We mould and pack construction toys, and want a small solar-powered robot kit for children from 8 years: a two-wheeled toy robot with head, face and arms.
It sells as a cheap gift, so low cost comes first wherever safety and running allow it.

1. Volume: 150,000 kits a year from our own toolroom and presses. A mould may have two side movements at most. Paid hand work is limited to the motor and the wiring.
2. Power: sunlight only, no battery. Use the panel that we already buy: 1.5 V and 0.12 W in full sun, 39 x 33.4 x 3.5 mm, with two solder pads in the middle of its back, 4 mm apart.
3. Running: at least 0.1 m/s in full sun on a smooth table, straight ahead, and up a slope of 1 in 15. It needs no steering.
4. Aiming: the panel must tilt back by at least 45 degrees for a low sun and stay where it is set. The arms are posed by hand.
5. Building: the child needs no tools and no liquid glue, and can take the robot apart and build it again. We want to print "over 50 pieces to build" on the box.
6. Reuse: the panel and its wires must come off together to power other models in our range. The child must not be able to connect them the wrong way round.
7. Size: standing with its panel level and its arms forward, at most 90 mm long, 75 mm wide and 90 mm high. Mass at most 80 g.
8. Rough hands: a push of 30 N down on the head must not break anything.
9. Safety: EN 71 and EN 62115 for this age, with no moving drive parts within a child's reach. It is used dry, indoors or on a garden table.

## Design

**What 0.12 W has to move**

I size the drive for the full 80 g, which is 0.785 N. On a 1 in 15 slope that needs 0.052 N. Rolling at 3% adds 0.024 N, and a dragging tail (below) about 0.057 N. The sum, 0.133 N on a 30 mm wheel radius, is 4.0 mN m.

A coreless 7 x 16 mm motor runs at 10,000 rpm on 1.5 V and 80 mA. At about 45% efficiency it gives 0.12 W x 0.45 / 1,047 rad/s = 0.05 mN m. I expect four gear meshes to pass half of that.

- Torque needs a ratio of at least 4.0 / (0.05 x 0.5) = 160.
- A speed of 0.1 m/s is 32 rpm, which allows at most 314.

I choose 10:34, 10:38, 10:38 and 10:42, which is 206:1. That gives 5.2 mN m and 48 rpm, or 0.15 m/s. Two spur stages behind the first pair would reach only 54:1, so there are three.

**Layout: what hangs between two wheels**

| Question | Chosen | Alternative, and why it loses |
|---|---|---|
| Wheels | Ring of four sectors, four links, hub and pins | One-piece wheels leave 28 pieces to build, not 50 |
| Driving straight | One axle for both wheels | Two motors halve the power of each and never match |
| First gear stage | Crown gear, motor lying lengthwise | A motor across the body needs 21 mm with its shaft. The box has 16.6 mm inside, and widening it cuts the axle bearings from 5.7 to about 3 mm |
| | | A worm wastes power and locks when a child pushes the robot |
| Balance | Two feet in front, a skid behind | A castor adds a wheel and its bearing |
| Panel | On the tilting head | A separate tilting frame repeats the pivot |

The gearbox is the backbone: 19 mm wide, in two halves. The rest is built onto it.

**The drive pushes back**

Driving forward tips the body backward about the axle. A skid moulded on the gearbox's tail, 39 mm behind the axle and 4.5 mm above the floor, catches it after 7 degrees, and the toes lift about 2 mm. With the skid down, its lever is 36 mm, so 5.2 mN m puts about 0.14 N on it. At a friction of 0.4 that is the 0.057 N counted above. The wheels then need a friction of 0.133 / 0.64 = 0.21, which grooved ABS should find on a table.

**Gears small enough for a toy**

All teeth are module 0.5. The three spur centres are 12, 12 and 13 mm. The three intermediate gears are acetal and run on 1.5 mm steel pins in 1.6 mm bores. Moulded centres vary, so the teeth are deep, and the meshes should keep contact when all play adds up. The crown is the delicate one. It has a bore 9.6 mm long to keep it upright, and its tooth force holds it against one boss.

The axle is acetal, 5 mm thick, in plain bores with 0.12 mm of play. If 30 N comes down over the wheels, each takes 15 N at 8.5 mm outside its bearing. That is 15 MPa in the hexagonal end, where acetal stands about 60.

**A head that aims the panel and takes a hand**

The head turns on two pegs trapped between the chassis sides. A leaf on the gearbox's roof drops into four notches 17 degrees apart, up to 51 degrees. It is about 16 mm long with a rate near 3 N/mm, so it presses with 1 to 2 N. That should hold about 8 mN m, against an estimated 2.5 from the head's weight.

The worst central push is 30 N on the top of the face, 19 mm ahead of the post under the head. The pivot lies 17.4 mm behind that edge. It therefore holds 33 N, and the post carries 63 N. Two webs widen the post, which sees about 9 MPa at its front edge. If the gearbox's flat roof ended 3 mm behind the post, the push would pull on the rest's stud. The roof therefore runs forward under the whole post and keeps a square corner there. The most stressed joint on the way is the hexagon key between head and shoulder. Its share is 15 N at 12.9 mm in torsion and 7.3 mm in bending, together about 30 MPa. ABS yields near 40.

**Joints a child can make twice**

A plain press fit in moulded ABS is either loose or immovable. My fixed pegs therefore stand 0.1 mm under their hole and carry three narrow lands 0.1 mm over it. The hole gives elastically. I estimate 25 to 30 N for each joint. The wheels and face use one hexagonal pin with a collar, 18 of them, in 4.9 mm holes. The arms have slit pegs that turn with friction and snap in.

**Pieces, materials and moulds**

At 150,000 a year, with our own presses, everything but the electrical parts, steel pins and foam pads is injection moulded.

| Pieces | Material | What the mould asks |
|---|---|---|
| Gearbox halves | ABS | Parted on the seam, about 1.2 mm walls, cored bosses |
| Ring sectors, hubs, links | ABS | Open or pocketed inner sides |
| Collar pins, axle | ABS; acetal | Moulded lying down, so the fits need no draft |
| Gears, pinions | Acetal | All teeth of a gear in one mould half |
| Chassis sides, feet, nose, claws | ABS | Straight pull |
| Head block, shoulders, fork, arms | ABS | Two slides each |
| Head rest | ABS | One slide |
| Face plate, tray | ABS | Straight pull, cored from behind or below |
| Gear pins | Steel, bought | ISO 2338, 1.5 x 16 mm |
| Motor, panel, plug and socket, foam pads | Bought | |

**Wires**

The panel's leads end in a keyed two-pin JST PH plug. It drops through the tray's rear opening and enters a socket shut into the gearbox's rear slope. The key prevents reversal. Two ridges in the tray squeeze the leads against the panel's back, so a pull doesn't reach the solder. Slack behind the head lets it tilt. Inside, three eyes keep the motor's leads off the gears.

**Order of building**

Our bench presses the pinion onto the motor and wires motor and panel. The child then:

1. fills the left gearbox half with pins, gears, motor and axle, and closes it;
2. adds head rest, nose and feet;
3. fits the right chassis side, the fork with its claws, and the head, then closes the left side over them;
4. adds shoulders, face, tray and panel, and plugs in;
5. builds the wheels, pressing the links on one by one so that only two pins go in at once;
6. pushes on the wheels and the arms.

To service it, the child pulls the pieces apart in reverse.

**Check against the brief**

| Need | Verdict |
|---|---|
| Volume, two side movements, hand work | No mould has more than two slides, and the bench does only motor and wiring: both met. 61 mouldings a kit make 9.2 million a year; cavities and press time have to be worked out |
| Low cost | Not costed; to be done before tooling. 25 different mouldings is a lot of tooling, the price of the piece count |
| 0.1 m/s | 0.15 m/s calculated; to be tested in the sun |
| Straight ahead | One axle drives both wheels; to be tested |
| 1 in 15 | 5.2 mN m against 4.0, without the leaning body's weight on the skid. That must be added from the centre of mass; to be tested |
| Tilt 45 degrees | Met, 51 in steps of 17; holding to be tested |
| Arms posed by hand | Friction to be tested. Fully lowered, an arm reaches into the links' path and can stop the wheel, so it needs a stop above them |
| Over 50 pieces | Met, 60 mouldings for the child |
| No tools, rebuildable | Forces and wear to be tested. Closing the gearbox engages five pegs and is the hardest push, 125 to 150 N if all go in together. If that beats a child, these pegs need less bite |
| Panel comes off, no reversal | Met on this robot: tray, panel and leads come off as one, and the plug is keyed. Still to be asked: do the other models have this socket, with the same polarity? |
| 90 x 75 x 90 mm | Met, about 72 x 66 x 79 mm |
| 80 g | 60 to 70 g estimated; to be weighed |
| 30 N on the head | Missed for a push over one shoulder, otherwise to be tested. A central push gives about 30 MPa at the key; one over a shoulder may nearly double that, which is too much for ABS. Before release the key and the shoulder's wall round it must grow until a push over one shoulder also gives no more than 30 MPa in either. The tray lies only 0.4 mm above the shoulder, and the arm's peg ends 0.3 mm beyond the key, so key, tray and arm have to be worked out together. The model still has the key and that wall at their old, smaller size |
| EN 71, EN 62115 | Gears enclosed; to be tested |
| Dry, indoors or garden table | The pegs' grip after hours in warm sun is to be tested |

Three weak spots stay open. With the head fully back, more weight lies on the skid, and a grippy surface can stall the motor; the skid must move back, where nearly 18 mm of length is free. A push straight down on the face falls ahead of the toes and tips the robot forward; the toes must reach past the face, 26 mm ahead of the axle, not 17. There is no clutch, so a child who rolls the robot by hand spins the whole train; the load on the teeth has to be worked out, and a clutch added if they can't take it.

design.py (build123d, millimetres) builds the pieces and their assembly, and ends with product, the parts list, where each made piece names the folder of its shop programs. Its other words: bodies: what moves as one, the first standing still; joins: how the copies of a body hold; joints: a tree, each at 0 in the pose drawn; holds_by: the pair that keeps a setting, or hand, or load; stops: copies that meet at the end of a range; couples: gears, screws, belts and cables; followers: pushed along until they touch; rolls: how it runs on the floor; cables: drawn only; order: each copy with the way it comes from, and how far; show: about six seconds of the product at work; along: threaded on before the wire is fixed; limbs: a latch, tab or flap that bends as part of its piece; yearly: how many are made in a year; spec: the ratings, loads, sizes and flows of such a product; drives: what moves each axis; tolerances: datums, sizes and fits that matter, by piece. Part 1 of 2:

FILE: design.py
import math

from build123d import *


# The robot faces -x. Places on the body are (x, height) from the wheel axle.

# Moulding and fits
DRAFT = 1
LEAN = math.tan(math.radians(DRAFT))
GRIP = 3  # the longest seat that one mould half forms without draft
WALL = 1.2
# A push fit bears on three lands that lie flat against the hole. The eye gives 0.05 a side and springs back, so it takes 25 to 30 N, and the kit can be rebuilt.
BITE, PEG_ROOM = 0.1, 0.1  # across: the lands over the hole, and the peg between them under it
LAND_W, LAND_L, LAND_RAMP = 0.7, 1.8, 0.4
FIT_BAND, BORE_BAND = [-0.04, 0.04], [-0.035, 0.035]  # the tools for pins, holes and the gears' small bores are cut steel-safe and worked to size
LEAD_IN = 0.3
EDGE = 0.3
FLOAT = 0.2  # end play at each side of what turns

# The kit's own standard: hexagon pins whose rounded corners grip in round holes
KIT_HOLE = 4.9
KIT_BOSS_R = 3.7
PIN_FLATS, PIN_TIP_FLATS = 4.6, 3.8
PIN_SHANK = 4.8
PIN_LANDS = [(0, 1.3), (3.3, 4.2)]  # three corners bear at the collar and at the tip, which keeps the pin square
COLLAR_D, COLLAR_L = 6, 3
PIN_CLOCK = 20  # turn of the wheel pins in their holes
KEY_FLATS = 4.2  # hexagon pegs in hexagon sockets
PEG_D = 3.5  # round pegs between the body's pieces

# Ring wheel
RING_R, RING_BORE_R, RING_W = 30, 19.5, 5
AXLE_Z = RING_R
WHEEL_Y = 25  # outer face of ring and hub
SECTORS = 4
SECTOR_ANGLE = 360 / SECTORS
RING_PIN_R, RING_PHASE = 23.6, 49.3
RING_CHAMFER = 0.6
TREAD_GROOVES, GROOVE_W, GROOVE_DEPTH = 80, 0.7, 0.6
TREAD_WALL = 1.8
LAP_ANGLE, LAP_DEPTH, LAP_GAP = 10.4, 2.3, 0.4  # each sector laps over the next, this far to each side of the peg
LAP_PEG_D, LAP_HOLE_D, LAP_MOUTH_D, SPARE_HOLE_D = 4.2, 4.5, 5.2, 2.1

# Hub disc and links
HUB_R, HUB_CHAMFER = 16.3, 1
HUB_GROOVE_R, HUB_GROOVE = (12.3, 14.4), 0.3
HUB_PIN_R, HUB_PHASE = 10.9, 46
HUB_T, HUB_BOSS_R = 1.2, 3.9
HUB_EYE_FLATS = 3.4
DRIVE_FLATS, DRIVE_L, HUB_GAP = 4.4, 6, 0.3  # the axle's socket behind the eye, and the hub's gap to the gearbox
DRIVE_LANDS = [(0, 1.3), (3.6, 5.3)]
LINK_R, LINK_T = 4.1, 4.7
LINK_PITCH = math.dist((RING_PIN_R, 0), (HUB_PIN_R * math.cos(math.radians(RING_PHASE - HUB_PHASE)), HUB_PIN_R * math.sin(math.radians(RING_PHASE - HUB_PHASE))))
LINK_POCKET = 5.2

# Gear train: 10:34 at a right angle, then 10:38, 10:38 and 10:42, 206:1 in all
MODULE, PRESSURE_ANGLE, BACKLASH = 0.5, 20, 0.1
SHIFT = 0.3  # profile shift: plus on the pinions, minus on the wheels
MOTOR_TEETH, CROWN_TEETH, PINION_TEETH, WHEEL_TEETH, OUTPUT_TEETH = 10, 34, 10, 38, 42
# Deep teeth: the contact ratio is 1.4, and 1.1 with the centres opened by 0.33, which is all play and tolerance together.
PINION_ADDENDUM, WHEEL_ADDENDUM, TIP_CLEARANCE = 0.65, 0.5, 0.2
STAGE_CENTRES = MODULE * (PINION_TEETH + WHEEL_TEETH) / 2
OUTPUT_CENTRES = MODULE * (PINION_TEETH + OUTPUT_TEETH) / 2
GEAR_PIN_D, GEAR_PIN_L, GEAR_BORE = 1.5, 16, 1.6  # ISO 2338 pins
GEAR_PIN_ROOM = 16.7  # takes the longest pin of the standard
GEAR_PIN_SEAT = {1: 1.52, -1: 1.58}  # the left half places the pins, the right one closes over them
GEAR_PIN_POSITION = 0.15
WHEEL_FACE, PINION_FACE, GEAR_BOSS_R, GEAR_LEAD_IN = 1.6, 2.8, 1.8, 0.15
CROWN_HUB_R, CROWN_HUB_L = 1.6, 3  # the long hub keeps the crown from tilting on its pin
GEAR_RIM, GEAR_WEB = 2.8, 1  # the web is sunk, so that the gate's stub stays under the wheel's face
CROWN_TIPS, CROWN_ROOT = ((8.2, 2.05), (9.3, 2.2)), 3.3  # (radius, tip) at each end of a tooth; tip and root from the motor's axis
CROWN_PINION_END, CROWN_BACK = -1.2, 5.4
CROWN_THRUST_GAP = 0.05  # the tooth force holds the crown on its left boss, so it is drawn there and has its float on the right; contact ratio 1.3
MOTOR_PINION_L, MOTOR_PINION_BITE = 3.2, 0.1  # so small a moulded bore holds 0.045 either way, so half the bite always stays
OUTPUT_FACE, OUTPUT_HUB_R, OUTPUT_HUB_L, OUTPUT_FLATS = 1.8, 4.4, 3, 5.3
SECOND_LEVEL, THIRD_LEVEL, OUTPUT_LEVEL = -0.6, -2.9, -5.3  # each wheel's underside, from the seam toward the left
CROWN_AT, SECOND_ANGLE = (19, -14), 80
AXLE_D, AXLE_PLAY, AXLE_COLLAR_R = 5, 0.12, 3.6
JOURNAL_END, JOURNAL_BOSS_R = 14, 3.9
THRUST_BORE_R, THRUST_GAP_ANGLE = 3, 110  # a sleeve in the left half stops the output gear; it is open toward the third gear
AXLE_END = JOURNAL_END + HUB_GAP + DRIVE_L

# Motor: a coreless 7 x 16 can, wound for one small panel
MOTOR_D, MOTOR_L, MOTOR_SHAFT_D, MOTOR_SHAFT_L, MOTOR_NOSE_D = 7, 16, 1, 5, 2.5
MOTOR_FRONT = CROWN_AT[0] - 12
MOTOR_TAG_Y, MOTOR_TAG_L = 1.2, 0.6
MOTOR_PINION_X = MOTOR_FRONT + MOTOR_SHAFT_L - MOTOR_PINION_L
MOTOR_RPM = 10000

# Leads, and the JST PH pair (B2B-PH-K socket, PHR-2 plug) that joins panel and gearbox
LEAD_D, LEAD_BEND, PH_PITCH = 0.8, 2.6, 2
PH_SOCKET, PH_WALL, PH_TAIL, PH_PIN = (4.5, 5.9, 6), 0.5, 3.4, 0.5
PH_PLUG_L, PH_FLANGE, PH_KEY, PH_MATED = 6.85, (4.5, 5.8, 0.8), 2.2, 8
PH_ROOM, PH_LIP = 0.1, 0.7  # the gearbox's wall laps over the socket's mouth
PH_SEAT = 4.2  # down the gearbox's rear slope

# Gearbox
GEARBOX_HALF = 9.5
GEARBOX_FRONT, GEARBOX_TOP, GEARBOX_BOTTOM = -14, 17.5, -25.5
ROOF_FRONT = -5.8  # the flat roof reaches under the whole post of the head rest, and stays clear of the fork's key as that goes in
GEARBOX_BACK, GEARBOX_REAR = [(19.5, 30.5), (31, 19)], [(31, 19), (38.4, 8.5)]  # the slopes that stop the head, and that hold the socket
GEARBOX_OUTLINE = [(GEARBOX_FRONT, -17), (-10.5, -22.5), (3, GEARBOX_BOTTOM), (32, GEARBOX_BOTTOM), (33.2, -4), (38.4, 3.5), GEARBOX_REAR[1], *GEARBOX_BACK[::-1],
                   (15.8, 30.5), (18, GEARBOX_TOP), (ROOF_FRONT, GEARBOX_TOP), (ROOF_FRONT, 12.8), (GEARBOX_FRONT, 10)]
GEARBOX_CORNER, GEARBOX_EDGE = 1.8, 0.8
JOINS = [((35, 6), 0), ((24, 21.2), 45), ((-11.3, 7.7), 145), ((1, -21.8), -102), ((28.9, -22.3), -45)]  # place, and the way to the wall
JOIN_R, JOIN_PEG_D, JOIN_PEG_L = 1.9, 2, 2.8
RIB_T = 1
CRADLE_HALF, CRADLE_SEATS, CRADLE_JAW, CRADLE_PAD = 4.7, (-12.5, -6), 1.5, 1.5  # seats from the motor's front face; the jaws reach past the seam
SOCKET_DEPTH, SOCKET_R = 3.2, 2.9
CHASSIS_PEGS = [(0.5, 14.5), (27, 13.6)]
STUD_D, STUD_ROOT, NOSE_STUD_L, TOP_STUD_L, TOP_STUD_X = 4.4, 1.2, 3, 4.5, 4.8  # studs on the seam
STUD_NOTCH_R = (STUD_D + BITE + PEG_ROOM) / 2
LEAD_GUIDES = [((GEARBOX_FRONT, -7.5), 0), ((0.8, GEARBOX_TOP), -90), ((18.6, GEARBOX_TOP), -90)]  # ribs: place on the wall, and the way in
GUIDE_L, GUIDE_EYE, GUIDE_EYE_W, GUIDE_EYE_Z = 3.5, 1.9, 1.1, (1.2, 3.2)  # the two halves close an eye round the leads in each rib
# The tail takes the drive's reaction. The body rocks back 7 degrees onto it, which lifts the toes 2.2 mm
SKID_X, SKID_R, SKID_ROOT = 39, 3, (31.8, -15)
HATCH_AT, HATCH_SIZE, VENT_AT, VENT_SIZE, VENTS, VENT_PITCH, RELIEF = (27, -1), (5, 8), (17, -9), (7, 1), 4, 2.2, 0.3

# Detent of the head: a leaf on the right half's roof presses 1 to 2 N into notches in the head's cheek
DETENT_X, DETENT_ROOT_T, DETENT_TIP_T, DETENT_W = 11.6, 1.6, 1.1, 6.9
DETENT_ANGLE, DETENT_NOSE_R, DETENT_NOSE_L, DETENT_PRELOAD = 203, 0.35, 0.9, 0.3  # drawn as moulded; the head bends it back by the preload
NOTCHES, NOTCH_DEPTH = 4, 0.45

# Feet
FOOT_TIP_X, FOOT_R, FOOT_T, FOOT_L, FOOT_ANGLE = -17.3, 2.6, 3, 17, 57
FOOT_ROOT_R = 3.6

# Nose wheel and its plug
NOSE_X, NOSE_W = -23.4, 6.2
NOSE_TEETH, NOSE_TOOTH_R, NOSE_TOOTH_D, NOSE_ROOT_R, NOSE_BORE = 21, 11.7, 2, 11.4, 12.4
NOSE_WINDOWS, NOSE_WINDOW_R, NOSE_SPOKE, NOSE_WINDOW_PHASE = 5, (7.9, 10.1), 3.6, 55
PLUG_RECESS, PLUG_R, PLUG_RELIEF = 2, 11, 0.6
PLUG_BOSS_R = 3.85

# Chassis sides and head rest
CHASSIS_T, CHASSIS_LOW, CHASSIS_SILL = 3, 10.6, 20
PIVOT, PIVOT_D, EYE_R = (12.7, 34.8), 5, 4
TAIL_AT, TAIL_R, TAIL_HOLE = (33.2, 14.2), 4.7, 2.4
TAIL_SHOULDER = [(32.8, 18.8), (31.7, 21), (31.4, 23.4)]
MAST_X, MAST_INSET = 8.5, 2.3
MAST_NOTCHES, MAST_NOTCH = (29.2, 26.6, 24), (1.3, 1.3)
CHASSIS_WINDOW = [(13.7, 30.7), (14.7, 31.3), (25.2, 21.9), (23.3, 19.8), (13.7, 19.8)]
CHASSIS_MARKS = [[(28.8, 22.4), (31.2, 19), (29, 20.6)], [(26.3, 20.2), (29.6, 17), (26.9, 18.4)]]
CHASSIS_LINE_X, CHASSIS_LINE_W = 7.3, 0.4
CHASSIS_POCKETS = [[(3.6, 12), (23.9, 12), (23.9, 18.4), (3.6, 18.4)], [(16.4, 31.7), (27.4, 21.8), (29.6, 23.1), (18.2, 33.4)]]
REST_X, REST_REAR, REST_HALF, REST_T, POST_HALF, POST_T = -5.6, 8.2, 6.5, 1.8, 5, 1.7
POST_WINDOW, POST_WINDOW_H = (6, 2.6), 25.6
POST_WEB_T, POST_WEB_REAR = 1.9, 0  # two webs carry the head's load down onto the gearbox

# Front fork and claws
CLAW_AT, FORK_ROOT_X = (-17.6, 16.7), -8.5
FORK_EYE_R, FORK_IN, FORK_OUT, FORK_HOLE = 3.8, 4.5, 8.7, 4
FORK_BAR, FORK_ARM_H = (3.6, 6), 3
FORK_POCKET = (1.2, 15, 4.8)
CLAW_PEG_BORE = 2
CLAW_HUB_R, CLAW_HUB_W, CLAW_POCKET_R, CLAW_W = 4.5, 6.6, 3.3, 5.7
CLAW_REACH, CLAW_OUT_R, CLAW_IN_R, CLAW_MOUTH = 5.4, 4.8, 3.3, 70  # the mouth in degrees

# Head
TUBE_AT, TUBE_R, TUBE_HALF = (-10.8, 38.4), 4.2, 14.6
BLOCK_X, BLOCK_HALF, BLOCK_BOTTOM, BLOCK_TOP = (-4.8, 7), 16.5, 34.2, 42.1
BLOCK_EDGE = 1.2
HEAD_RIBS, HEAD_RIB_PITCH, HEAD_RIB_DEPTH = 4, 4.3, 3.5  # tie the cross tube through the block to the tongue
TONGUE_HALF = GEARBOX_HALF - MAST_INSET - FLOAT
TONGUE_REAR = 22.5
CHEEK_T, CHEEK_REAR = 2.2, 24  # the tongue's cheeks run on under the tray as the stop
PIVOT_END = 10.3
SCOOP_R = 3.1
TRAY_PEG_X, TRAY_PEG_Y, TRAY_SOCKET_R = 1.1, 10, 3.5
HEAD_TILT = 51  # the cheeks come down on the gearbox's back, with the tray 1 mm clear of the chassis
KEY_L = 2.8

# Shoulders, face and arms
FACE_X, FACE_T, FACE_HALF = -26.2, 5, 26.2
FACE_TOP, FACE_BROW_HALF, FACE_TEMPLE, FACE_BOTTOM, FACE_JAW_R = 43.7, 16.8, 41.4, 24.3, 8
FACE_PIN_Y, EYE_Y, EYE_H = 21.9, 12.9, 39.5
MOUTH_SIZE, MOUTH_H, MOUTH_R = (35.6, 5.5), 31.5, 0.8
FACE_RIM, FACE_GROOVE_PITCH, FACE_GROOVE_W = 1.4, 2.8, 0.8
FACE_POCKETS = [((0, 0.3), (18.4, 6.4)), ((17.4, 0), (1.8, 5.6)), ((21.6, -6.7), (4.6, 6)), ((0, -11.7), (38, 1.4))]  # place from the pins' line, and size
FACE_WALL = 1.4
SHOULDER_SOCKET_R = 4
ARM_PEG_D, ARM_PEG_L, ARM_BARB_L, ARM_SLIT, ARM_ROOT_L = 3.3, 7, 1.5, 1.1, 2
ARM_SPRING, ARM_BARB, ARM_LAND = 0.12, 0.3, 0.8  # each prong stands this much over the bore, and its barb that much more
ARM_DOWN, ARM_UP = 39, 294  # an arm ends on a link either way, so its range shifts as the wheel turns
ARM_Y, ARM_DROP = 29.6, 6.9
ARM_FLANGE_R, ARM_FLANGE_T, ARM_CAP_R, ARM_CAP_Y = 3.4, 1.4, 2.4, 31.4
ARM_PROFILE = [(-0.2, 0), (-0.2, 2.2), (-0.7, 2.65), (-8.7, 2.65), (-8.7, 1.6), (-13.2, 1.6), (-13.8, 2.65), (-17.2, 2.65), (-19.5, 1.3), (-19.5, 0)]  # (x from the peg, radius)
ARM_NECK, ARM_NECK_T, ARM_FLANGE_GAP = [(-1.9, -1), (1, -1), (-0.9, -5.5), (-3.7, -5.5)], 2, (200, 340)
ARM_POCKETS, ARM_POCKET, ARM_POCKET_DEPTH = (-14.8, -6.2, -2.9), 2, 1  # each reaches this far past the rod's axis

# Tray and solar panel
TRAY_X, TRAY_SIZE, TRAY_H, TRAY_T = 10.8, (41.7, 36.4), 43, 2.5
TRAY_FLOOR, TRAY_STEP = 1.2, 1.2
TRAY_OPENINGS = [(TRAY_X, (9, 10)), (26.2, (6.4, 8))]  # for the terminals, and for the plug and its leads
LEAD_GRIPS, LEAD_GRIP = (17.5, 20.5), (1, 8, 0.2)  # two ridges squeeze the leads against the panel's back
LUG_Y, LUG_R, LUG_X, LUG_L = 9.5, 2.4, -12.4, 6.6
PANEL_SIZE, PANEL_SIDE, PANEL_T, PANEL_PLAY = (39, 33.4), 2.9, 3.5, 0.5
CELL_SIZE, CELL_T, CELL_LINES, CELL_LINE_W, BUS_W = (31.2, 24.4), 0.3, 14, 0.15, 0.9
TERMINAL_Y, TERMINAL_D = 2, 2.6
PAD_SIZE, PAD_T, PAD_Y = (26, 8), 0.8, 10.5


def polar(radius, angle, centre=(0, 0)):
    return (centre[0] + radius * math.cos(math.radians(angle)), centre[1] + radius * math.sin(math.radians(angle)))


def bearing(start, end):
    return math.degrees(math.atan2(end[1] - start[1], end[0] - start[0]))


def corner_angle(a, b, opposite):
    """The angle between sides a and b of a triangle."""
    return math.degrees(math.acos((a * a + b * b - opposite * opposite) / (2 * a * b)))


SECOND_AT = polar(STAGE_CENTRES, SECOND_ANGLE, CROWN_AT)
THIRD_AT = polar(OUTPUT_CENTRES, bearing((0, 0), SECOND_AT) + corner_angle(OUTPUT_CENTRES, math.hypot(*SECOND_AT), STAGE_CENTRES))
FOOT_TIP = (FOOT_TIP_X, FOOT_R - AXLE_Z)
FOOT_ROOT = polar(FOOT_L, FOOT_ANGLE, FOOT_TIP)
PH_AT, PH_WAY = polar(PH_SEAT, bearing(*GEARBOX_REAR), GEARBOX_REAR[0]), bearing(*GEARBOX_REAR) + 90
NOTCH_PITCH = HEAD_TILT / (NOTCHES - 1)
UP = (Align.CENTER, Align.CENTER, Align.MIN)
DOWN = (Align.CENTER, Align.CENTER, Align.MAX)


def outline(points):
    """A polygon that faces +z whichever way its points run."""
    area = sum(a[0] * b[1] - b[0] * a[1] for a, b in zip(points, points[1:] + points[:1]))
    return Face(Wire.make_polygon(points if area > 0 else points[::-1]))


def turned(profile, arc=360):
    """A solid of revolution about z from (radius, z) points."""
    with BuildPart(mode=Mode.PRIVATE) as solid:
        with BuildSketch(Plane.XZ):
            add(outline(profile))
        revolve(axis=Axis.Z, revolution_arc=arc)
    return solid.part


def peg(d, length):
    """A round peg along +z with a lead-in at its tip."""
    return turned([(0, 0), (d / 2, 0), (d / 2, length - LEAD_IN), (d / 2 - LEAD_IN, length), (0, length)])


def hex_peg(flats, length, lead_in=LEAD_IN):
    """A hexagon peg along +z, corners on x, with a lead-in at its tip."""
    with BuildPart(mode=Mode.PRIVATE) as solid:
        with BuildSketch():
            RegularPolygon(flats / 2, 6, major_radius=False)
        extrude(amount=length)
        chamfer(solid.edges().group_by(Axis.Z)[-1], lead_in)
    return solid.part


def land_profile(d, start, end):
    """(radius, z) points of a land for a hole of d, with a ramp at either end that isn't at z = 0."""
    crest, foot = (d + BITE) / 2, d / 2 - PEG_ROOM
    return [(foot, max(start - LAND_RAMP, 0)), (crest, start), (crest, end), (foot, end + LAND_RAMP)]


def lands(d, spans, first=30, width=LAND_W):
    """Three rows of lands along +z for a round hole of d; each span is (from, to)."""
    arc = math.degrees(2 * width / d)
    with BuildPart(mode=Mode.PRIVATE) as grip:
        for span in spans:
            with PolarLocations(0, 3, first - arc / 2):
                add(turned(land_profile(d, *span), arc))
    return grip.part


def push_peg(d, length, land=LAND_L):
    """The peg for a round hole of d."""
    return peg(d - PEG_ROOM, length) + lands(d, [(0, land)])


def push_key(flats, length, spans=((0, LAND_L),)):
    """The peg for a hexagon socket, with lands on every other flat."""
    with BuildPart(mode=Mode.PRIVATE) as key:
        add(hex_peg(flats - PEG_ROOM, length))
        for span in spans:
            land = extrude(Plane.XZ * outline(land_profile(flats, *span)), amount=LAND_W, both=True, mode=Mode.PRIVATE)
            with PolarLocations(0, 3, 30):
                add(land)
    return key.part


def through_hole(d, length, mouth=LEAD_IN):
    """The room of a hole from z = 0 to length, with both mouths chamfered."""
    return turned([(0, 0), (d / 2 + mouth, 0), (d / 2, mouth), (d / 2, length - mouth), (d / 2 + mouth, length), (0, length)])


def blind_hole(d, depth, mouth=0.2):
    """The room of a hole that runs along +z from a chamfered mouth."""
    return turned([(0, 0), (d / 2 + mouth, 0), (d / 2, mouth), (d / 2, depth), (0, depth)])


def pin_seat(d, depth, mouth=0.2):
    """A blind hole along +z that is parallel only at its bottom and drafted toward its mouth."""
    drafted = max(depth - GRIP, 2 * mouth)
    r = d / 2 + drafted * LEAN
    return turned([(0, 0), (r + mouth, 0), (r, mouth), (d / 2, drafted), (d / 2, depth), (0, depth)])


def wedge(start, end, reach=2 * RING_R):
    """A fan between two angles."""
    return outline([(0, 0), *(polar(reach, start + (end - start) * k / 4) for k in range(5))])


def involute(angle):
    return math.tan(angle) - angle


def tooth_half_angle(teeth, shift, radius, backlash):
    """Half the angle that an involute tooth takes up at a radius."""
    pitch_r, alpha = MODULE * teeth / 2, math.radians(PRESSURE_ANGLE)
    thickness = MODULE * (math.pi / 2 + 2 * shift * math.tan(alpha)) - backlash
    return thickness / (2 * pitch_r) + involute(alpha) - involute(math.acos(min(1, pitch_r * math.cos(alpha) / radius)))


def tip_radius(teeth):
    return MODULE * teeth / 2 + (PINION_ADDENDUM if teeth <= PINION_TEETH else WHEEL_ADDENDUM)


def gear_outline(teeth):
    """Involute teeth, the first on +x. Pinions are shifted out; wheels are shifted in and take the backlash."""
    shift, backlash = (SHIFT, 0) if teeth <= PINION_TEETH else (-SHIFT, BACKLASH)
    pitch_r, tip_r = MODULE * teeth / 2, tip_radius(teeth)
    root_r = tip_r - PINION_ADDENDUM - WHEEL_ADDENDUM - TIP_CLEARANCE
    start_r = max(root_r, pitch_r * math.cos(math.radians(PRESSURE_ANGLE)))
    radii = [start_r, (start_r + tip_r) / 2, tip_r]
    halves = [math.degrees(tooth_half_angle(teeth, shift, r, backlash)) for r in radii]
    with BuildSketch(mode=Mode.PRIVATE) as tooth:
        with BuildLine():
            below, above = ([polar(r, way * half) for r, half in zip(radii, halves)] for way in (-1, 1))
            ThreePointArc(*below)
            Line(below[-1], above[-1])
            ThreePointArc(*above)
            Polyline(above[0], polar(root_r - 0.1, halves[0]), polar(root_r - 0.1, -halves[0]), below[0])
        make_face()
    with BuildSketch(mode=Mode.PRIVATE) as gear:
        Circle(root_r)
        with PolarLocations(0, teeth):
            add(tooth.sketch)
    return gear.sketch


# Wheels

def make_ring_sector():
    """A quarter of a ring, outer face on z = 0, its link hole on +x. One end laps over the next sector's peg."""
    end, gap = SECTOR_ANGLE / 2, math.degrees(LAP_GAP / 2 / RING_PIN_R)
    wall = math.degrees(WALL / RING_PIN_R)
    inner = RING_W - LAP_DEPTH
    with BuildPart() as sector:
        add(turned([(RING_BORE_R + RING_CHAMFER, 0), (RING_R - RING_CHAMFER, 0), (RING_R - LAP_DEPTH * LEAN, -RING_CHAMFER), (RING_R, -LAP_DEPTH), (RING_R - inner * LEAN, RING_CHAMFER - RING_W),
                    (RING_R - RING_CHAMFER, -RING_W), (RING_BORE_R + inner * LEAN, -RING_W), (RING_BORE_R, -LAP_DEPTH), (RING_BORE_R + LAP_DEPTH * LEAN, -RING_CHAMFER)], 2 * (end + LAP_ANGLE - gap)),
            rotation=(0, 0, gap - end - LAP_ANGLE))
        # half laps
        with BuildSketch(Plane.XY.offset(-LAP_DEPTH)):
            add(wedge(-SECTOR_ANGLE, LAP_ANGLE + gap - end))
        extrude(amount=RING_W, mode=Mode.SUBTRACT)
        with BuildSketch(Plane.XY.offset(-LAP_DEPTH)):
            add(wedge(end - LAP_ANGLE - gap, SECTOR_ANGLE))
        extrude(amount=-RING_W, mode=Mode.SUBTRACT)
        chamfer(sector.faces().sort_by(Axis.Z)[-1].edges().filter_by(GeomType.LINE), EDGE)
        # the open inner side, shallower under the peg
        for start, depth in ((LAP_ANGLE + gap + wall - end, RING_W - WALL), (gap + wall - end - LAP_ANGLE, inner - WALL)):
            with BuildSketch(Plane.XY.offset(-RING_W)):
                Circle(RING_R - TREAD_WALL)
                Circle(RING_BORE_R + WALL, mode=Mode.SUBTRACT)
                add(wedge(start, end - LAP_ANGLE - gap - wall if depth > inner else LAP_ANGLE + gap + 2 * wall - end), mode=Mode.INTERSECT)
            extrude(amount=depth, taper=DRAFT, mode=Mode.SUBTRACT)
        with BuildSketch(Plane.XY.offset(-WALL)):
            with Locations((RING_PIN_R, 0)):
                Circle(KIT_BOSS_R)
        extrude(amount=WALL - RING_W, taper=DRAFT)
        with Locations((RING_PIN_R, 0, -RING_W)):
            add(through_hole(KIT_HOLE, RING_W), mode=Mode.SUBTRACT)
        # hollow peg at one end, its hole at the other
        with Locations((*polar(RING_PIN_R, -end), -LAP_DEPTH)):
            Cone(LAP_PEG_D / 2 + 0.05, LAP_PEG_D / 2 - 0.1, LAP_DEPTH, align=UP)
            Cylinder(SPARE_HOLE_D / 2, 2 * RING_W, mode=Mode.SUBTRACT)
        with Locations((*polar(RING_PIN_R, end), 0)):
            CounterSinkHole(LAP_HOLE_D / 2, LAP_MOUTH_D / 2, RING_W, 90)
        # tread
        count, pitch = TREAD_GROOVES // SECTORS + 4, 360 / TREAD_GROOVES
        with BuildSketch(Plane.XY.offset(-LAP_DEPTH)):
            with PolarLocations(RING_R, count, (1 - count) * pitch / 2, count * pitch):
                Trapezoid(GROOVE_W + 0.5, 2 * GROOVE_DEPTH, 75, rotation=90)
        extrude(amount=RING_W, both=True, taper=-DRAFT, mode=Mode.SUBTRACT)
    return sector.part


def make_hub_disc():
    """Outer face on z = 0."""
    boss_end = JOURNAL_END + HUB_GAP - WHEEL_Y
    with BuildPart() as hub:
        add(turned([(0, 0), (HUB_R - HUB_CHAMFER, 0), (HUB_R - RING_W * LEAN, -HUB_CHAMFER), (HUB_R, -RING_W), (HUB_R - WALL, -RING_W), (HUB_R - WALL - RING_W * LEAN, -HUB_T),
                    (HUB_BOSS_R, -HUB_T), (HUB_BOSS_R + boss_end * LEAN, boss_end), (0, boss_end)]))
        with BuildSketch(Plane.XY.offset(-HUB_T)):
            with PolarLocations(HUB_PIN_R, SECTORS, SECTOR_ANGLE / 2):
                Circle(KIT_BOSS_R)
                Rectangle(KIT_BOSS_R + 0.8, 1.5 * KIT_BOSS_R, align=(Align.MIN, Align.CENTER))
        extrude(amount=HUB_T - RING_W, taper=DRAFT)
        for r in HUB_GROOVE_R:
            add(turned([(r - HUB_GROOVE, 0.1), (r, -HUB_GROOVE), (r + HUB_GROOVE, 0.1)]), mode=Mode.SUBTRACT)
        with Locations((0, 0, -RING_W)), PolarLocations(HUB_PIN_R, SECTORS, SECTOR_ANGLE / 2):
            add(through_hole(KIT_HOLE, RING_W), mode=Mode.SUBTRACT)
        # the eye, and behind it the larger socket on whose floor the axle stops
        with BuildSketch():
            RegularPolygon(HUB_EYE_FLATS / 2, 6, major_radius=False, rotation=90)
        extrude(amount=boss_end + DRIVE_L, taper=DRAFT, mode=Mode.SUBTRACT)
        with BuildSketch(Plane.XY.offset(boss_end + DRIVE_L - GRIP)) as drive:
            RegularPolygon(DRIVE_FLATS / 2, 6, major_radius=False, rotation=90)
        extrude(drive.sketch, amount=GRIP, mode=Mode.SUBTRACT)
        extrude(drive.sketch, amount=GRIP - DRIVE_L, taper=-DRAFT / 2, mode=Mode.SUBTRACT)
        chamfer(hub.faces().sort_by(Axis.Z)[0].inner_wires().edges(), LEAD_IN)
    return hub.part


def make_link():
    """Inner face on z = 0, the holes along x."""
    with BuildPart() as link:
        with BuildSketch():
            SlotCenterToCenter(LINK_PITCH, 2 * LINK_R)
        extrude(amount=LINK_T, taper=DRAFT)
        fillet(link.edges().group_by(Axis.Z)[-1], EDGE)
        with GridLocations(LINK_PITCH, 0, 2, 1):
            add(through_hole(KIT_HOLE, LINK_T, 0.2), mode=Mode.SUBTRACT)
        with BuildSketch():
            RectangleRounded(LINK_POCKET, LINK_POCKET, 0.8)
        extrude(amount=LINK_T - WALL, taper=DRAFT, mode=Mode.SUBTRACT)
    return link.part


def make_collar_pin():
    """Along z, the collar in the middle, two corners on x."""
    end = COLLAR_L / 2 + PIN_SHANK
    with BuildPart() as pin:
        Cylinder((KIT_HOLE - PEG_ROOM) / 2, 2 * end, rotation=(0, 0, 30))
        with Locations(Location((0, 0, COLLAR_L / 2)), Location((0, 0, -COLLAR_L / 2), (180, 0, 0))):
            add(lands(KIT_HOLE, PIN_LANDS, 0, KIT_HOLE / 2))
        shank = hex_peg(PIN_FLATS, end, (PIN_FLATS - PIN_TIP_FLATS) / 2)
        add(shank + shank.mirror(Plane.XY), mode=Mode.INTERSECT)
        Cylinder(COLLAR_D / 2, COLLAR_L)
    return pin.part


# Drive

def make_motor_can():
    """Front face on z = 0, the shaft toward +z."""
    with BuildPart() as can:
        Cylinder(MOTOR_D / 2, MOTOR_L, align=DOWN)
        fillet(can.edges().group_by(Axis.Z)[-1], 0.4)
        Cylinder(MOTOR_NOSE_D / 2, 0.5, align=UP)
        with Locations((0, 0, 0.5)):
            Hole(MOTOR_SHAFT_D / 2 + 0.03, MOTOR_L - 1.5)
        with Locations((0, 0, -MOTOR_L)), GridLocations(0, 2 * MOTOR_TAG_Y, 1, 2):
            Cylinder(LEAD_D / 2 + 0.1, MOTOR_TAG_L, align=DOWN)  # solder tags
    return can.part


def make_motor_shaft():
    with BuildPart() as shaft:
        with Locations((0, 0, MOTOR_SHAFT_L)):
            Cylinder(MOTOR_SHAFT_D / 2, MOTOR_SHAFT_L + MOTOR_L - 3, align=DOWN)
        chamfer(shaft.edges().group_by(Axis.Z)[-1], 0.1)
    return shaft.part


def make_motor_pinion():
    with BuildPart() as pinion:
        extrude(gear_outline(MOTOR_TEETH), amount=MOTOR_PINION_L)
        # the shaft bites into the flats of a hexagon bore
        with BuildSketch():
            RegularPolygon((MOTOR_SHAFT_D - MOTOR_PINION_BITE) / 2, 6, major_radius=False)
        extrude(amount=MOTOR_PINION_L, mode=Mode.SUBTRACT)
        Cone(MOTOR_SHAFT_D / 2 + GEAR_LEAD_IN, MOTOR_SHAFT_D / 2 - GEAR_LEAD_IN, 2 * GEAR_LEAD_IN, align=UP, mode=Mode.SUBTRACT)
    return pinion.part


def crown_tooth_section(radius, tip_z):
    """A crown tooth where it crosses a radius: the rack that fits the motor pinion there."""
    rolling_r = radius * MOTOR_TEETH / CROWN_TEETH
    slope = math.tan(math.acos(MODULE * MOTOR_TEETH / 2 * math.cos(math.radians(PRESSURE_ANGLE)) / rolling_r))
    half = math.pi * radius / CROWN_TEETH - rolling_r * tooth_half_angle(MOTOR_TEETH, SHIFT, rolling_r, 0) - BACKLASH / 2
    tip, root = (half + (z - rolling_r) * slope for z in (tip_z, CROWN_ROOT))
    return Plane.YZ.offset(radius) * outline([(-tip, tip_z), (tip, tip_z), (root, CROWN_ROOT), (-root, CROWN_ROOT)])


def make_crown_gear():
    """The motor's axis lies in z = 0; crown teeth and pinion point to -z."""
    end = CROWN_PINION_END - CROWN_HUB_L
    with BuildPart(mode=Mode.PRIVATE) as tooth:
        loft([crown_tooth_section(*at) for at in CROWN_TIPS], ruled=True)
    with BuildPart() as crown:
        with Locations((0, 0, CROWN_ROOT)):
            Cylinder(CROWN_TIPS[1][0] + 0.1, GEAR_WEB, align=UP)
        with PolarLocations(0, CROWN_TEETH):
            add(tooth.part)
        extrude(Plane.XY.offset(CROWN_PINION_END) * gear_outline(PINION_TEETH), amount=CROWN_ROOT - CROWN_PINION_END)
        with Locations((0, 0, end)):
            Cylinder(CROWN_HUB_R, CROWN_BACK - end, align=UP)
            add(through_hole(GEAR_BORE, CROWN_BACK - end, GEAR_LEAD_IN), mode=Mode.SUBTRACT)
    return crown.part


def sunk_web(teeth, hub_r, face):
    """The room over a wheel's web, between its hub and its rim."""
    rim, depth = tip_radius(teeth) - GEAR_RIM, face - GEAR_WEB
    return turned([(hub_r, face), (hub_r + depth / 2, GEAR_WEB), (rim - depth / 2, GEAR_WEB), (rim, face)])


def make_compound_gear():
    """The wheel stands on z = 0, the pinion hangs under it."""
    with BuildPart() as gear:
        extrude(gear_outline(WHEEL_TEETH), amount=WHEEL_FACE)
        extrude(gear_outline(PINION_TEETH), amount=-PINION_FACE)
        add(sunk_web(WHEEL_TEETH, GEAR_BOSS_R, WHEEL_FACE), mode=Mode.SUBTRACT)
        with Locations((0, 0, -PINION_FACE)):
            add(through_hole(GEAR_BORE, PINION_FACE + WHEEL_FACE, GEAR_LEAD_IN), mode=Mode.SUBTRACT)
    return gear.part


def make_output_gear():
    """The teeth stand on z = 0, the hub hangs under them."""
    with BuildPart() as gear:
        extrude(gear_outline(OUTPUT_TEETH), amount=OUTPUT_FACE)
        Cylinder(OUTPUT_HUB_R, OUTPUT_HUB_L - OUTPUT_FACE, align=DOWN)
        add(sunk_web(OUTPUT_TEETH, OUTPUT_HUB_R, OUTPUT_FACE), mode=Mode.SUBTRACT)
        with BuildSketch(Plane.XY.offset(OUTPUT_FACE)):
            RegularPolygon(OUTPUT_FLATS / 2, 6, major_radius=False, rotation=90)
        extrude(amount=-OUTPUT_HUB_L, mode=Mode.SUBTRACT)
        chamfer(gear.faces().sort_by(Axis.Z)[0].inner_wires().edges(), LEAD_IN)
    return gear.part


def make_axle():
    """Round journals, a hexagon at each end for a hub and a larger one, with a collar, for the gear; the gearbox's seam lies in z = 0."""
    shoulder, collar = JOURNAL_END + HUB_GAP, OUTPUT_LEVEL + OUTPUT_FACE - OUTPUT_HUB_L
    with BuildPart() as axle:
        Cylinder(AXLE_D / 2, 2 * shoulder)
        with Locations(Location((0, 0, shoulder), (0, 0, 90)), Location((0, 0, -shoulder), (180, 0, 90))):
            add(push_key(DRIVE_FLATS, DRIVE_L, DRIVE_LANDS))
        with Locations((0, 0, collar)):
            Cylinder(AXLE_COLLAR_R, GEARBOX_HALF - WALL - FLOAT + collar, align=DOWN)
            add(push_key(OUTPUT_FLATS, OUTPUT_HUB_L), rotation=(0, 0, 90))
    return axle.part


def ph_room(play):
    """The section of the plug's body with its key, which points to +x."""
    with BuildSketch(mode=Mode.PRIVATE) as room:
        Rectangle(PH_SOCKET[0] - 2 * PH_WALL - play, PH_SOCKET[1] - 2 * PH_WALL - play)
        Rectangle(PH_SOCKET[0] / 2, PH_KEY - play, align=(Align.MIN, Align.CENTER))
    return room.sketch


def make_motor_socket():
    """Its mouth lies in z = 0; the motor's leads come soldered to its two tails."""
    with BuildPart() as socket:
        Box(*PH_SOCKET, align=DOWN)
        extrude(ph_room(0), amount=PH_MATED - PH_PLUG_L - PH_SOCKET[2], mode=Mode.SUBTRACT)
        with Locations((0, 0, -PH_SOCKET[2])), GridLocations(0, PH_PITCH, 1, 2):
            Box(PH_PIN, PH_PIN, PH_TAIL, align=DOWN)
    return socket.part


def make_panel_plug():
    """Its nose lies in z = 0; the panel's leads come crimped into its back."""
    with BuildPart() as plug:
        extrude(ph_room(PH_ROOM), amount=PH_PLUG_L)
        chamfer(plug.edges().group_by(Axis.Z)[0], 0.2)
        for angle in (90, 270):  # the friction lock
            add(extrude(Plane.XZ * outline(land_profile(PH_SOCKET[1] - 2 * PH_WALL, 1, 4)), amount=PH_KEY / 2, both=True, mode=Mode.PRIVATE), rotation=(0, 0, angle))
        with Locations((0, 0, PH_PLUG_L)):
            Box(*PH_FLANGE, align=DOWN)
    return plug.part


def make_gear_pin():
    with BuildPart() as pin:
        Cylinder(GEAR_PIN_D / 2, GEAR_PIN_L, align=UP)
        chamfer(pin.edges().filter_by(GeomType.CIRCLE), GEAR_LEAD_IN)
    return pin.part


def gearbox_outline(inset):
    with BuildSketch(mode=Mode.PRIVATE) as side:
        add(outline(GEARBOX_OUTLINE))
        if inset:
            offset(amount=-inset, kind=Kind.INTERSECTION)
        # the roof's front corner stays square, so that the post stands on the flat
        fillet(side.vertices().sort_by_distance((ROOF_FRONT, GEARBOX_TOP, 0))[1:], GEARBOX_CORNER - inset * 0.8)
    return side.sketch


def detent_leaf():
    """The leaf from the roof, and its nose, which points at the head's pivot."""
    seated = EYE_R - NOTCH_DEPTH + DETENT_NOSE_R * math.hypot(1, NOTCH_DEPTH / (EYE_R * math.radians(NOTCH_PITCH / 2)))
    nose = polar(seated - DETENT_PRELOAD, DETENT_ANGLE, PIVOT)
    x, h = polar(DETENT_NOSE_L, DETENT_ANGLE, nose)
    flanks = [polar(DETENT_NOSE_R, DETENT_ANGLE + 180 + way * 55, nose) for way in (-1, 1)]
    root = GEARBOX_TOP - WALL / 2
    with BuildSketch(mode=Mode.PRIVATE) as leaf:
        with BuildLine():
            ThreePointArc(flanks[0], polar(DETENT_NOSE_R, DETENT_ANGLE + 180, nose), flanks[1])
            Polyline(flanks[1], (x - DETENT_TIP_T, flanks[1][1]), (x - DETENT_TIP_T, h - 0.6), (DETENT_X - DETENT_ROOT_T / 2, root), (DETENT_X + DETENT_ROOT_T / 2, root), (x + 0.1, h - 0.8), flanks[0])
        make_face()
    return leaf.sketch

def gearbox_half(side):
    """Seam on z = 0. The left half (side 1) rises along +z and has the sockets; the right half is built alike, with the pegs, and mirrored."""
    floor = GEARBOX_HALF - WALL
    rib = RIB_T + 2 * floor * LEAN  # at its root
    gear_ends = [(CROWN_AT, CROWN_PINION_END - CROWN_HUB_L - FLOAT, CROWN_BACK + CROWN_THRUST_GAP),
                 *((at, level - PINION_FACE - FLOAT, level + WHEEL_FACE + FLOAT) for at, level in ((SECOND_AT, SECOND_LEVEL), (THIRD_AT, THIRD_LEVEL)))]
    motor_axis = Plane((MOTOR_FRONT, CROWN_AT[1], 0), x_dir=(0, 1, 0), z_dir=(1, 0, 0))
    stops = [(rib / 2, MOTOR_NOSE_D / 2 + 0.3), (-MOTOR_L - rib / 2, MOTOR_D / 2 - 0.8)]
    seat_r = (MOTOR_D + PEG_ROOM) / 2
    studs = [(Location((GEARBOX_FRONT + STUD_ROOT, 0, 0), (0, -90, 90)), NOSE_STUD_L), (Location((TOP_STUD_X, GEARBOX_TOP - STUD_ROOT, 0), (-90, 0, 0)), TOP_STUD_L)]
    skid, ph = (SKID_X, GEARBOX_BOTTOM + SKID_R), Location(PH_AT, PH_WAY)
    ph_back = PH_LIP + PH_SOCKET[2] + PH_ROOM
    with BuildPart() as half:
        loft([gearbox_outline(0), Pos(0, 0, GEARBOX_HALF) * gearbox_outline(GEARBOX_HALF * LEAN)], ruled=True)
        fillet(half.edges().group_by(Axis.Z)[-1], GEARBOX_EDGE)
        with BuildSketch():  # the tail's skid
            with BuildLine():
                edge = polar(SKID_R, bearing(skid, SKID_ROOT) - math.degrees(math.acos(SKID_R / math.dist(skid, SKID_ROOT))), skid)
                ThreePointArc((SKID_X, GEARBOX_BOTTOM), polar(SKID_R, 0, skid), edge)
                Polyline(edge, SKID_ROOT, (SKID_ROOT[0] - GEARBOX_CORNER, GEARBOX_BOTTOM), (SKID_X, GEARBOX_BOTTOM))
            make_face()
        extrude(amount=WALL, dir=(0, 0, 1))
        if side < 0:
            extrude(detent_leaf(), amount=DETENT_W, dir=(0, 0, 1), taper=DRAFT / 2)
        loft([gearbox_outline(WALL), Pos(0, 0, floor) * gearbox_outline(WALL + floor * LEAN)], ruled=True, mode=Mode.SUBTRACT)
        fillet(half.faces().filter_by(Plane.XY).sort_by(Axis.Z)[-2].outer_wire().edges(), WALL / 3)
        # the right half carries the studs for the nose plug and the head rest, the left one closes round them
        for place, length in studs:
            with Locations(place):
                if side < 0:
                    add(push_peg(STUD_D, STUD_ROOT + length, STUD_ROOT + LAND_L))
                else:
                    Cylinder(STUD_NOTCH_R, 2 * WALL + 0.4, mode=Mode.SUBTRACT)
        # ribs that guide the leads, ribs across and behind the socket, bosses for the closing pegs
        with BuildSketch(Plane.XY.offset(floor)):
            with Locations(*(Location(at, way) for at, way in LEAD_GUIDES)):
                Rectangle(GUIDE_L + floor * LEAN, rib, align=(Align.MIN, Align.CENTER))
            with Locations(ph * Pos(-ph_back / 2 - RIB_T / 2, 0)):
                Rectangle(ph_back + RIB_T, rib)
                Rectangle(rib, PH_SOCKET[0] + 2 * rib)
            with Locations(*(Location(at, way) for at, way in JOINS)):
                Circle(JOIN_R + floor * LEAN)
                Rectangle(2 * JOIN_R, 2 * (JOIN_R + floor * LEAN), align=(Align.MIN, Align.CENTER))
            add(gearbox_outline(WALL / 2), mode=Mode.INTERSECT)
        extrude(amount=-floor, taper=DRAFT)
        with Locations(*(Location(polar(GUIDE_EYE, way, at), way) for at, way in LEAD_GUIDES)):
            if side > 0:
                Box(GUIDE_EYE_W, 2 * rib, GUIDE_EYE_Z[1], align=UP, mode=Mode.SUBTRACT)
            else:
                Box(GUIDE_EYE_W - FLOAT, RIB_T, GUIDE_EYE_Z[0], align=DOWN)
        # the socket lies between the wall's lip and the rib behind it; plug and tails have a window each
        with Locations(ph * Pos(PH_ROOM - PH_LIP, 0) * Rot(0, 90, 90)):
            Box(PH_SOCKET[0] + 2 * PH_ROOM, PH_SOCKET[1] + 2 * PH_ROOM, PH_SOCKET[2] + 2 * PH_ROOM, align=DOWN, mode=Mode.SUBTRACT)
            Box(PH_SOCKET[0] + 2 * PH_ROOM, PH_SOCKET[1] - 2 * PH_WALL + 2 * PH_ROOM, 2 * WALL, mode=Mode.SUBTRACT)
            Box(2 * rib, PH_PITCH + 2 * LEAD_D, ph_back + 2 * RIB_T, align=DOWN, mode=Mode.SUBTRACT)
        # motor cradle: the left half has a stop at each end and two pairs of jaws, which grip the can along the seam and so don't spread it; the right half backs them
        cradle = [(CRADLE_SEATS, CRADLE_HALF, -CRADLE_JAW), ([x for x, _ in stops], CRADLE_HALF, 0)] if side > 0 else [(CRADLE_SEATS, CRADLE_PAD, seat_r)]
        for places, top, end in cradle:
            with BuildSketch(Plane.XY.offset(floor)):
                with Locations(*((MOTOR_FRONT + x, CROWN_AT[1] + top + floor * LEAN) for x in places)):
                    Rectangle(RIB_T + 2 * (floor - end) * LEAN, 4 * CRADLE_HALF if end >= 0 else 2 * (top + floor * LEAN), align=(Align.CENTER, Align.MAX))
                add(gearbox_outline(WALL / 2), mode=Mode.INTERSECT)
            extrude(amount=end - floor, taper=DRAFT)
        if side > 0:
            for x, r in stops:
                with Locations(motor_axis.offset(x)):
                    Cylinder(r, 2 * RIB_T, mode=Mode.SUBTRACT)
            for x in CRADLE_SEATS:
                with BuildSketch(motor_axis.offset(x)):
                    Circle(seat_r)
                    Rectangle(2 * seat_r, 2 * CRADLE_JAW, align=(Align.CENTER, Align.MAX))
                    Rectangle(MOTOR_D - BITE, 2 * MOTOR_D, mode=Mode.INTERSECT)
                extrude(amount=RIB_T, both=True, mode=Mode.SUBTRACT)
            # thrust sleeve round the axle
            with BuildSketch(Plane.XY.offset(floor)):
                Circle(OUTPUT_HUB_R)
                Circle(THRUST_BORE_R, mode=Mode.SUBTRACT)
                add(wedge(*(bearing((0, 0), THIRD_AT) + way * THRUST_GAP_ANGLE / 2 for way in (-1, 1))), mode=Mode.SUBTRACT)
            extrude(amount=OUTPUT_LEVEL + OUTPUT_FACE + FLOAT - floor, taper=DRAFT)
        with Locations(*(at for at, _ in JOINS)):
            if side > 0:
                add(blind_hole(JOIN_PEG_D, JOIN_PEG_L + FLOAT), mode=Mode.SUBTRACT)
            else:
                add(push_peg(JOIN_PEG_D, JOIN_PEG_L), rotation=(180, 0, 0))
        with BuildSketch(Plane.XY.offset(GEARBOX_HALF)):
            with Locations(*(at for at, _ in JOINS)):
                Circle(JOIN_PEG_D / 2)
        extrude(amount=(JOIN_PEG_L + FLOAT if side > 0 else 0) + WALL - GEARBOX_HALF, taper=DRAFT, mode=Mode.SUBTRACT)  # cores the bosses from outside
        # bosses that hold the gear pins and set each gear's level
        for at, low, high in gear_ends:
            top = high if side > 0 else -low
            with Locations((*at, top)):
                Cone(GEAR_BOSS_R, GEAR_BOSS_R + (floor - top) * LEAN, floor - top, align=UP)
                add(pin_seat(GEAR_PIN_SEAT[side], GEAR_PIN_ROOM / 2 - top), mode=Mode.SUBTRACT)
        if side > 0:  # the third gear's boss is open where the second wheel passes
            with BuildSketch(Plane.XY.offset(SECOND_LEVEL + WHEEL_FACE + 4 * FLOAT)):
                with Locations(THIRD_AT):
                    add(wedge(*(bearing(THIRD_AT, SECOND_AT) + way * THRUST_GAP_ANGLE / 2 for way in (-1, 1)), 2 * GEAR_BOSS_R))
            extrude(amount=-2 * WHEEL_FACE, taper=-DRAFT, mode=Mode.SUBTRACT)
        # bearing of the axle
        with Locations((0, 0, GEARBOX_HALF)):
            Cone(JOURNAL_BOSS_R, JOURNAL_BOSS_R - 0.15, JOURNAL_END - GEARBOX_HALF, align=UP)
        with Locations((0, 0, floor)):
            add(through_hole(AXLE_D + AXLE_PLAY, JOURNAL_END - floor), mode=Mode.SUBTRACT)
        # sockets for the chassis side and the foot
        with BuildSketch(Plane.XY.offset(floor)):
            with Locations(*CHASSIS_PEGS):
                Circle(SOCKET_R)
            with Locations(FOOT_ROOT):
                Circle(SOCKET_R + 0.6)
        extrude(amount=-SOCKET_DEPTH, taper=DRAFT)
        with Locations(*((*at, GEARBOX_HALF) for at in CHASSIS_PEGS)):
            add(blind_hole(PEG_D, SOCKET_DEPTH), rotation=(180, 0, 0), mode=Mode.SUBTRACT)
        with BuildSketch(Plane.XY.offset(GEARBOX_HALF)):
            with Locations(FOOT_ROOT):
                RegularPolygon(KEY_FLATS / 2, 6, major_radius=False, rotation=FOOT_ANGLE)
        extrude(amount=-SOCKET_DEPTH, mode=Mode.SUBTRACT)
        # hatch and vent slats in low relief
        with BuildSketch(Plane.XY.offset(GEARBOX_HALF)):
            with Locations(HATCH_AT):
                RectangleRounded(*HATCH_SIZE, 0.8)
            with Locations(VENT_AT), GridLocations(0, VENT_PITCH, 1, VENTS):
                SlotOverall(*VENT_SIZE)
        extrude(amount=RELIEF)
        if side < 0:
            mirror(about=Plane.XY, mode=Mode.REPLACE)
    return half.part


def make_gearbox_left():
    return gearbox_half(1)


def make_gearbox_right():
    return gearbox_half(-1)


# Body

def make_foot():
    """Inner face on z = 0, the peg at the origin, the toe toward -x."""
    with BuildPart() as foot:
        with BuildSketch():
            with Locations((-FOOT_L / 2, 0)):
                SlotCenterToCenter(FOOT_L, 2 * FOOT_R)
            Circle(FOOT_ROOT_R)
        extrude(amount=FOOT_T, taper=DRAFT)
        fillet(foot.edges().group_by(Axis.Z)[-1], EDGE)
        add(push_key(KEY_FLATS, GRIP), rotation=(180, 0, 0))
    return foot.part


def make_nose_wheel():
    """Rear face on z = 0."""
    with BuildPart() as wheel:
        with BuildSketch():
            Circle(NOSE_ROOT_R)
            with PolarLocations(NOSE_TOOTH_R, NOSE_TEETH, 180):
                Circle(NOSE_TOOTH_D / 2)
        extrude(amount=NOSE_W, taper=0.75 * DRAFT)
        with BuildSketch(Plane.XY.offset(NOSE_W)):
            Circle(NOSE_WINDOW_R[1])
            Circle(NOSE_WINDOW_R[0], mode=Mode.SUBTRACT)
            with PolarLocations(NOSE_WINDOW_R[0], NOSE_WINDOWS, NOSE_WINDOW_PHASE + 180 / NOSE_WINDOWS):
                Rectangle(NOSE_WINDOW_R[0], NOSE_SPOKE, mode=Mode.SUBTRACT)
        extrude(amount=-NOSE_W, taper=DRAFT, mode=Mode.SUBTRACT)
        add(through_hole(NOSE_BORE, NOSE_W), mode=Mode.SUBTRACT)
    return wheel.part


def make_nose_plug():
    """A stepped cup that stands on the gearbox's front at z = 0."""
    seat, end = GEARBOX_FRONT - NOSE_X - NOSE_W, GEARBOX_FRONT - NOSE_X - PLUG_RECESS
    flange = seat - PLUG_RELIEF
    spigot, bore = (NOSE_BORE - PEG_ROOM) / 2, STUD_D / 2
    with BuildPart() as plug:
        add(turned([(0, end), (spigot - 0.5, end), (spigot - 0.1, end - 0.4), (spigot, seat + GRIP - 0.1), (spigot, seat), (spigot + 1, seat), (spigot + 1.5, flange),
                    (PLUG_R - 0.6, flange), (PLUG_R - 0.05, flange - 0.6), (PLUG_R, 0), (PLUG_R - WALL, 0), (PLUG_R - WALL - 0.1, flange - WALL),
                    (spigot - WALL, flange - WALL), (spigot - WALL - 0.08, end - WALL), (PLUG_BOSS_R, end - WALL), (PLUG_BOSS_R - 0.06, 0), (bore + LEAD_IN, 0), (bore, LEAD_IN),
                    (bore, NOSE_STUD_L + 0.1), (bore - LEAD_IN, end - WALL), (0, end - WALL)]))
        with Locations((0, 0, seat)):
            add(lands(NOSE_BORE, [(0, GRIP - 2 * LAND_RAMP)], width=2 * LAND_W))
    return plug.part


def chassis_side(side):
    """Inner face on z = 0, the axle at the origin."""
    front = (FORK_ROOT_X, CLAW_AT[1])
    slope = bearing(PIVOT, TAIL_SHOULDER[-1]) + math.degrees(math.acos(EYE_R / math.dist(PIVOT, TAIL_SHOULDER[-1])))
    with BuildPart() as chassis:
        with BuildSketch():
            add(outline([polar(EYE_R - 0.1, 260, front), (0, CHASSIS_LOW), (TAIL_AT[0], CHASSIS_LOW), *TAIL_SHOULDER, polar(EYE_R - 0.05, slope, PIVOT), (MAST_X + 0.3, PIVOT[1]), (MAST_X, PIVOT[1] - 2),
                         (MAST_X, CHASSIS_SILL), (FORK_ROOT_X, CHASSIS_SILL)]))
            with Locations(PIVOT, front):
                Circle(EYE_R)
            with Locations(TAIL_AT):
                Circle(TAIL_R)
        extrude(amount=CHASSIS_T, taper=DRAFT)
        # the mast and its eye stand in toward the head
        with BuildSketch():
            with Locations(PIVOT):
                Circle(EYE_R - 0.1)
            add(outline([(MAST_X + 0.05, CHASSIS_SILL), (CHASSIS_WINDOW[0][0] - 2, CHASSIS_SILL), (CHASSIS_WINDOW[0][0] - 2, PIVOT[1] - 2), (MAST_X + 0.05, PIVOT[1] - 2)]))
        extrude(amount=-MAST_INSET, taper=DRAFT)
        with BuildSketch():
            add(outline(CHASSIS_WINDOW))
            with Locations(*((MAST_X, h) for h in MAST_NOTCHES)):
                Rectangle(2 * MAST_NOTCH[0], MAST_NOTCH[1])
        extrude(amount=CHASSIS_T, both=True, taper=-DRAFT, mode=Mode.SUBTRACT)
        with Locations((*PIVOT, -MAST_INSET)):
            add(through_hole(PIVOT_D, MAST_INSET + CHASSIS_T, 0.15), mode=Mode.SUBTRACT)
        with BuildSketch():
            with Locations(TAIL_AT):
                Circle(TAIL_HOLE / 2)
            with Locations(front):
                RegularPolygon(KEY_FLATS / 2, 6, major_radius=False)
        extrude(amount=CHASSIS_T, mode=Mode.SUBTRACT)
        with BuildSketch(Plane.XY.offset(CHASSIS_T)):
            for mark in CHASSIS_MARKS:
                add(outline(mark))
            with Locations((CHASSIS_LINE_X, (CHASSIS_LOW + CHASSIS_SILL) / 2)):
                Rectangle(CHASSIS_LINE_W, CHASSIS_SILL - CHASSIS_LOW + 1)
        extrude(amount=-RELIEF, mode=Mode.SUBTRACT)
        with BuildSketch():
            for pocket in CHASSIS_POCKETS:
                add(outline(pocket))
        extrude(amount=CHASSIS_T - WALL - RELIEF, taper=DRAFT, mode=Mode.SUBTRACT)
        with Locations(*CHASSIS_PEGS):
            add(push_peg(PEG_D, GRIP), rotation=(180, 0, 0))
        if side < 0:
            mirror(about=Plane.XY, mode=Mode.REPLACE)
    return chassis.part


def make_chassis_left():
    return chassis_side(1)


def make_chassis_right():
    return chassis_side(-1)


def make_head_rest():
    """Lies on the gearbox at z = 0, over its stud; the post stops the head."""
    height = BLOCK_BOTTOM - GEARBOX_TOP
    with BuildPart() as rest:
        with BuildSketch():
            with Locations(((REST_X + REST_REAR) / 2 - 0.25, 0)):
                RectangleRounded(REST_REAR - REST_X + 0.5, 2 * REST_HALF, 1)
        extrude(amount=REST_T, taper=DRAFT)
        with BuildSketch(Plane.XY.offset(REST_T)):
            with Locations((REST_X + POST_T / 2, 0)):
                Rectangle(POST_T, 2 * POST_HALF)
            with Locations((REST_X + POST_T / 2, 0)), GridLocations(0, 2 * POST_HALF - POST_WEB_T, 1, 2):
                Rectangle(POST_WEB_REAR - REST_X - POST_T / 2, POST_WEB_T, align=(Align.MIN, Align.CENTER))
        extrude(amount=height - REST_T, taper=DRAFT)
        with Locations((REST_X, 0, POST_WINDOW_H - GEARBOX_TOP)):
            Box(3 * POST_T, *POST_WINDOW, mode=Mode.SUBTRACT)
        with Locations((TOP_STUD_X, 0)):
            add(through_hole(STUD_D, REST_T, 0.15), mode=Mode.SUBTRACT)
    return rest.part


def make_front_fork():
    """Its two eyes lie on the y axis; the bar behind them is keyed into both chassis sides."""
    root = FORK_ROOT_X - CLAW_AT[0]
    with BuildPart() as fork:
        with Locations(Location((0, -FORK_IN, 0), (90, 0, 0))):
            Cylinder(FORK_EYE_R, FORK_OUT - FORK_IN, align=UP)
        with Locations((root / 2, -(FORK_IN + FORK_OUT) / 2, 0)):
            Box(root, FORK_OUT - FORK_IN - 0.6, FORK_ARM_H)
        with Locations(Location((0, -FORK_OUT, 0), (-90, 0, 0))):
            add(blind_hole(FORK_HOLE, FORK_OUT - FORK_IN), mode=Mode.SUBTRACT)
        with Locations(Location((root, FLOAT - GEARBOX_HALF, 0), (90, 0, 0))):
            add(push_key(KEY_FLATS, CHASSIS_T))
        mirror(about=Plane.XZ)
        with BuildSketch():
            with Locations((root, 0)):
                Rectangle(FORK_BAR[0], 2 * GEARBOX_HALF)
        extrude(amount=FORK_BAR[1] / 2, both=True, taper=DRAFT)
        with BuildSketch(Plane.XY.offset(-FORK_BAR[1] / 2)):
            with Locations((root, 0)):
                Rectangle(*FORK_POCKET[:2])
        extrude(amount=FORK_POCKET[2], taper=DRAFT, mode=Mode.SUBTRACT)
    return fork.part


def make_claw():
    """Inner face of the hub on z = 0, the claws toward -x."""
    side = (CLAW_HUB_W - CLAW_W) / 2
    with BuildPart() as claw:
        with BuildSketch(Plane.XY.offset(side)):
            with Locations((-CLAW_REACH, 0)):
                Circle(CLAW_OUT_R)
                Circle(CLAW_IN_R, mode=Mode.SUBTRACT)
            with Locations((-CLAW_REACH + 0.5, 0)):
                add(wedge(180 - CLAW_MOUTH / 2, 180 + CLAW_MOUTH / 2, 2 * CLAW_OUT_R), mode=Mode.SUBTRACT)
            Circle(CLAW_HUB_R - 0.5)
        extrude(amount=CLAW_W, taper=DRAFT / 2)
        Cone(CLAW_HUB_R, CLAW_HUB_R - 0.08, CLAW_HUB_W, align=UP)
        with BuildSketch(Plane.XY.offset(CLAW_HUB_W)):
            Circle(CLAW_POCKET_R)
            Rectangle(2 * CLAW_HUB_R, WALL, mode=Mode.SUBTRACT)
        extrude(amount=WALL - CLAW_HUB_W, taper=DRAFT, mode=Mode.SUBTRACT)
        # a hollow peg that ends flush with the fork's eye
        r, length = (FORK_HOLE - PEG_ROOM) / 2, FORK_OUT - FORK_IN
        add(turned([(0, 0), (r, 0), (r, -GRIP), (r - 0.03, 0.15 - length), (r - 0.15, -length), (CLAW_PEG_BORE / 2, -length), (CLAW_PEG_BORE / 2 - length * LEAN, -0.1), (0, -0.1)]))
        add(lands(FORK_HOLE, [(0, LAND_L)]), rotation=(180, 0, 0))
    return claw.part


# Head

def stop_heel():
    """The end of a cheek: its underside lies on the gearbox's back when the head is fully tilted."""
    way = bearing(*GEARBOX_BACK)
    inset = polar((TONGUE_HALF - CHEEK_T) * LEAN, way - 90, GEARBOX_BACK[0])
    start = polar(math.dist(PIVOT, inset), bearing(PIVOT, inset) + HEAD_TILT, PIVOT)
    front, rear = ((x, start[1] + (x - start[0]) * math.tan(math.radians(way + HEAD_TILT))) for x in (PIVOT[0] + EYE_R + 2, CHEEK_REAR))
    return outline([front, rear, (CHEEK_REAR - 0.1, BLOCK_TOP), (front[0], BLOCK_TOP)])
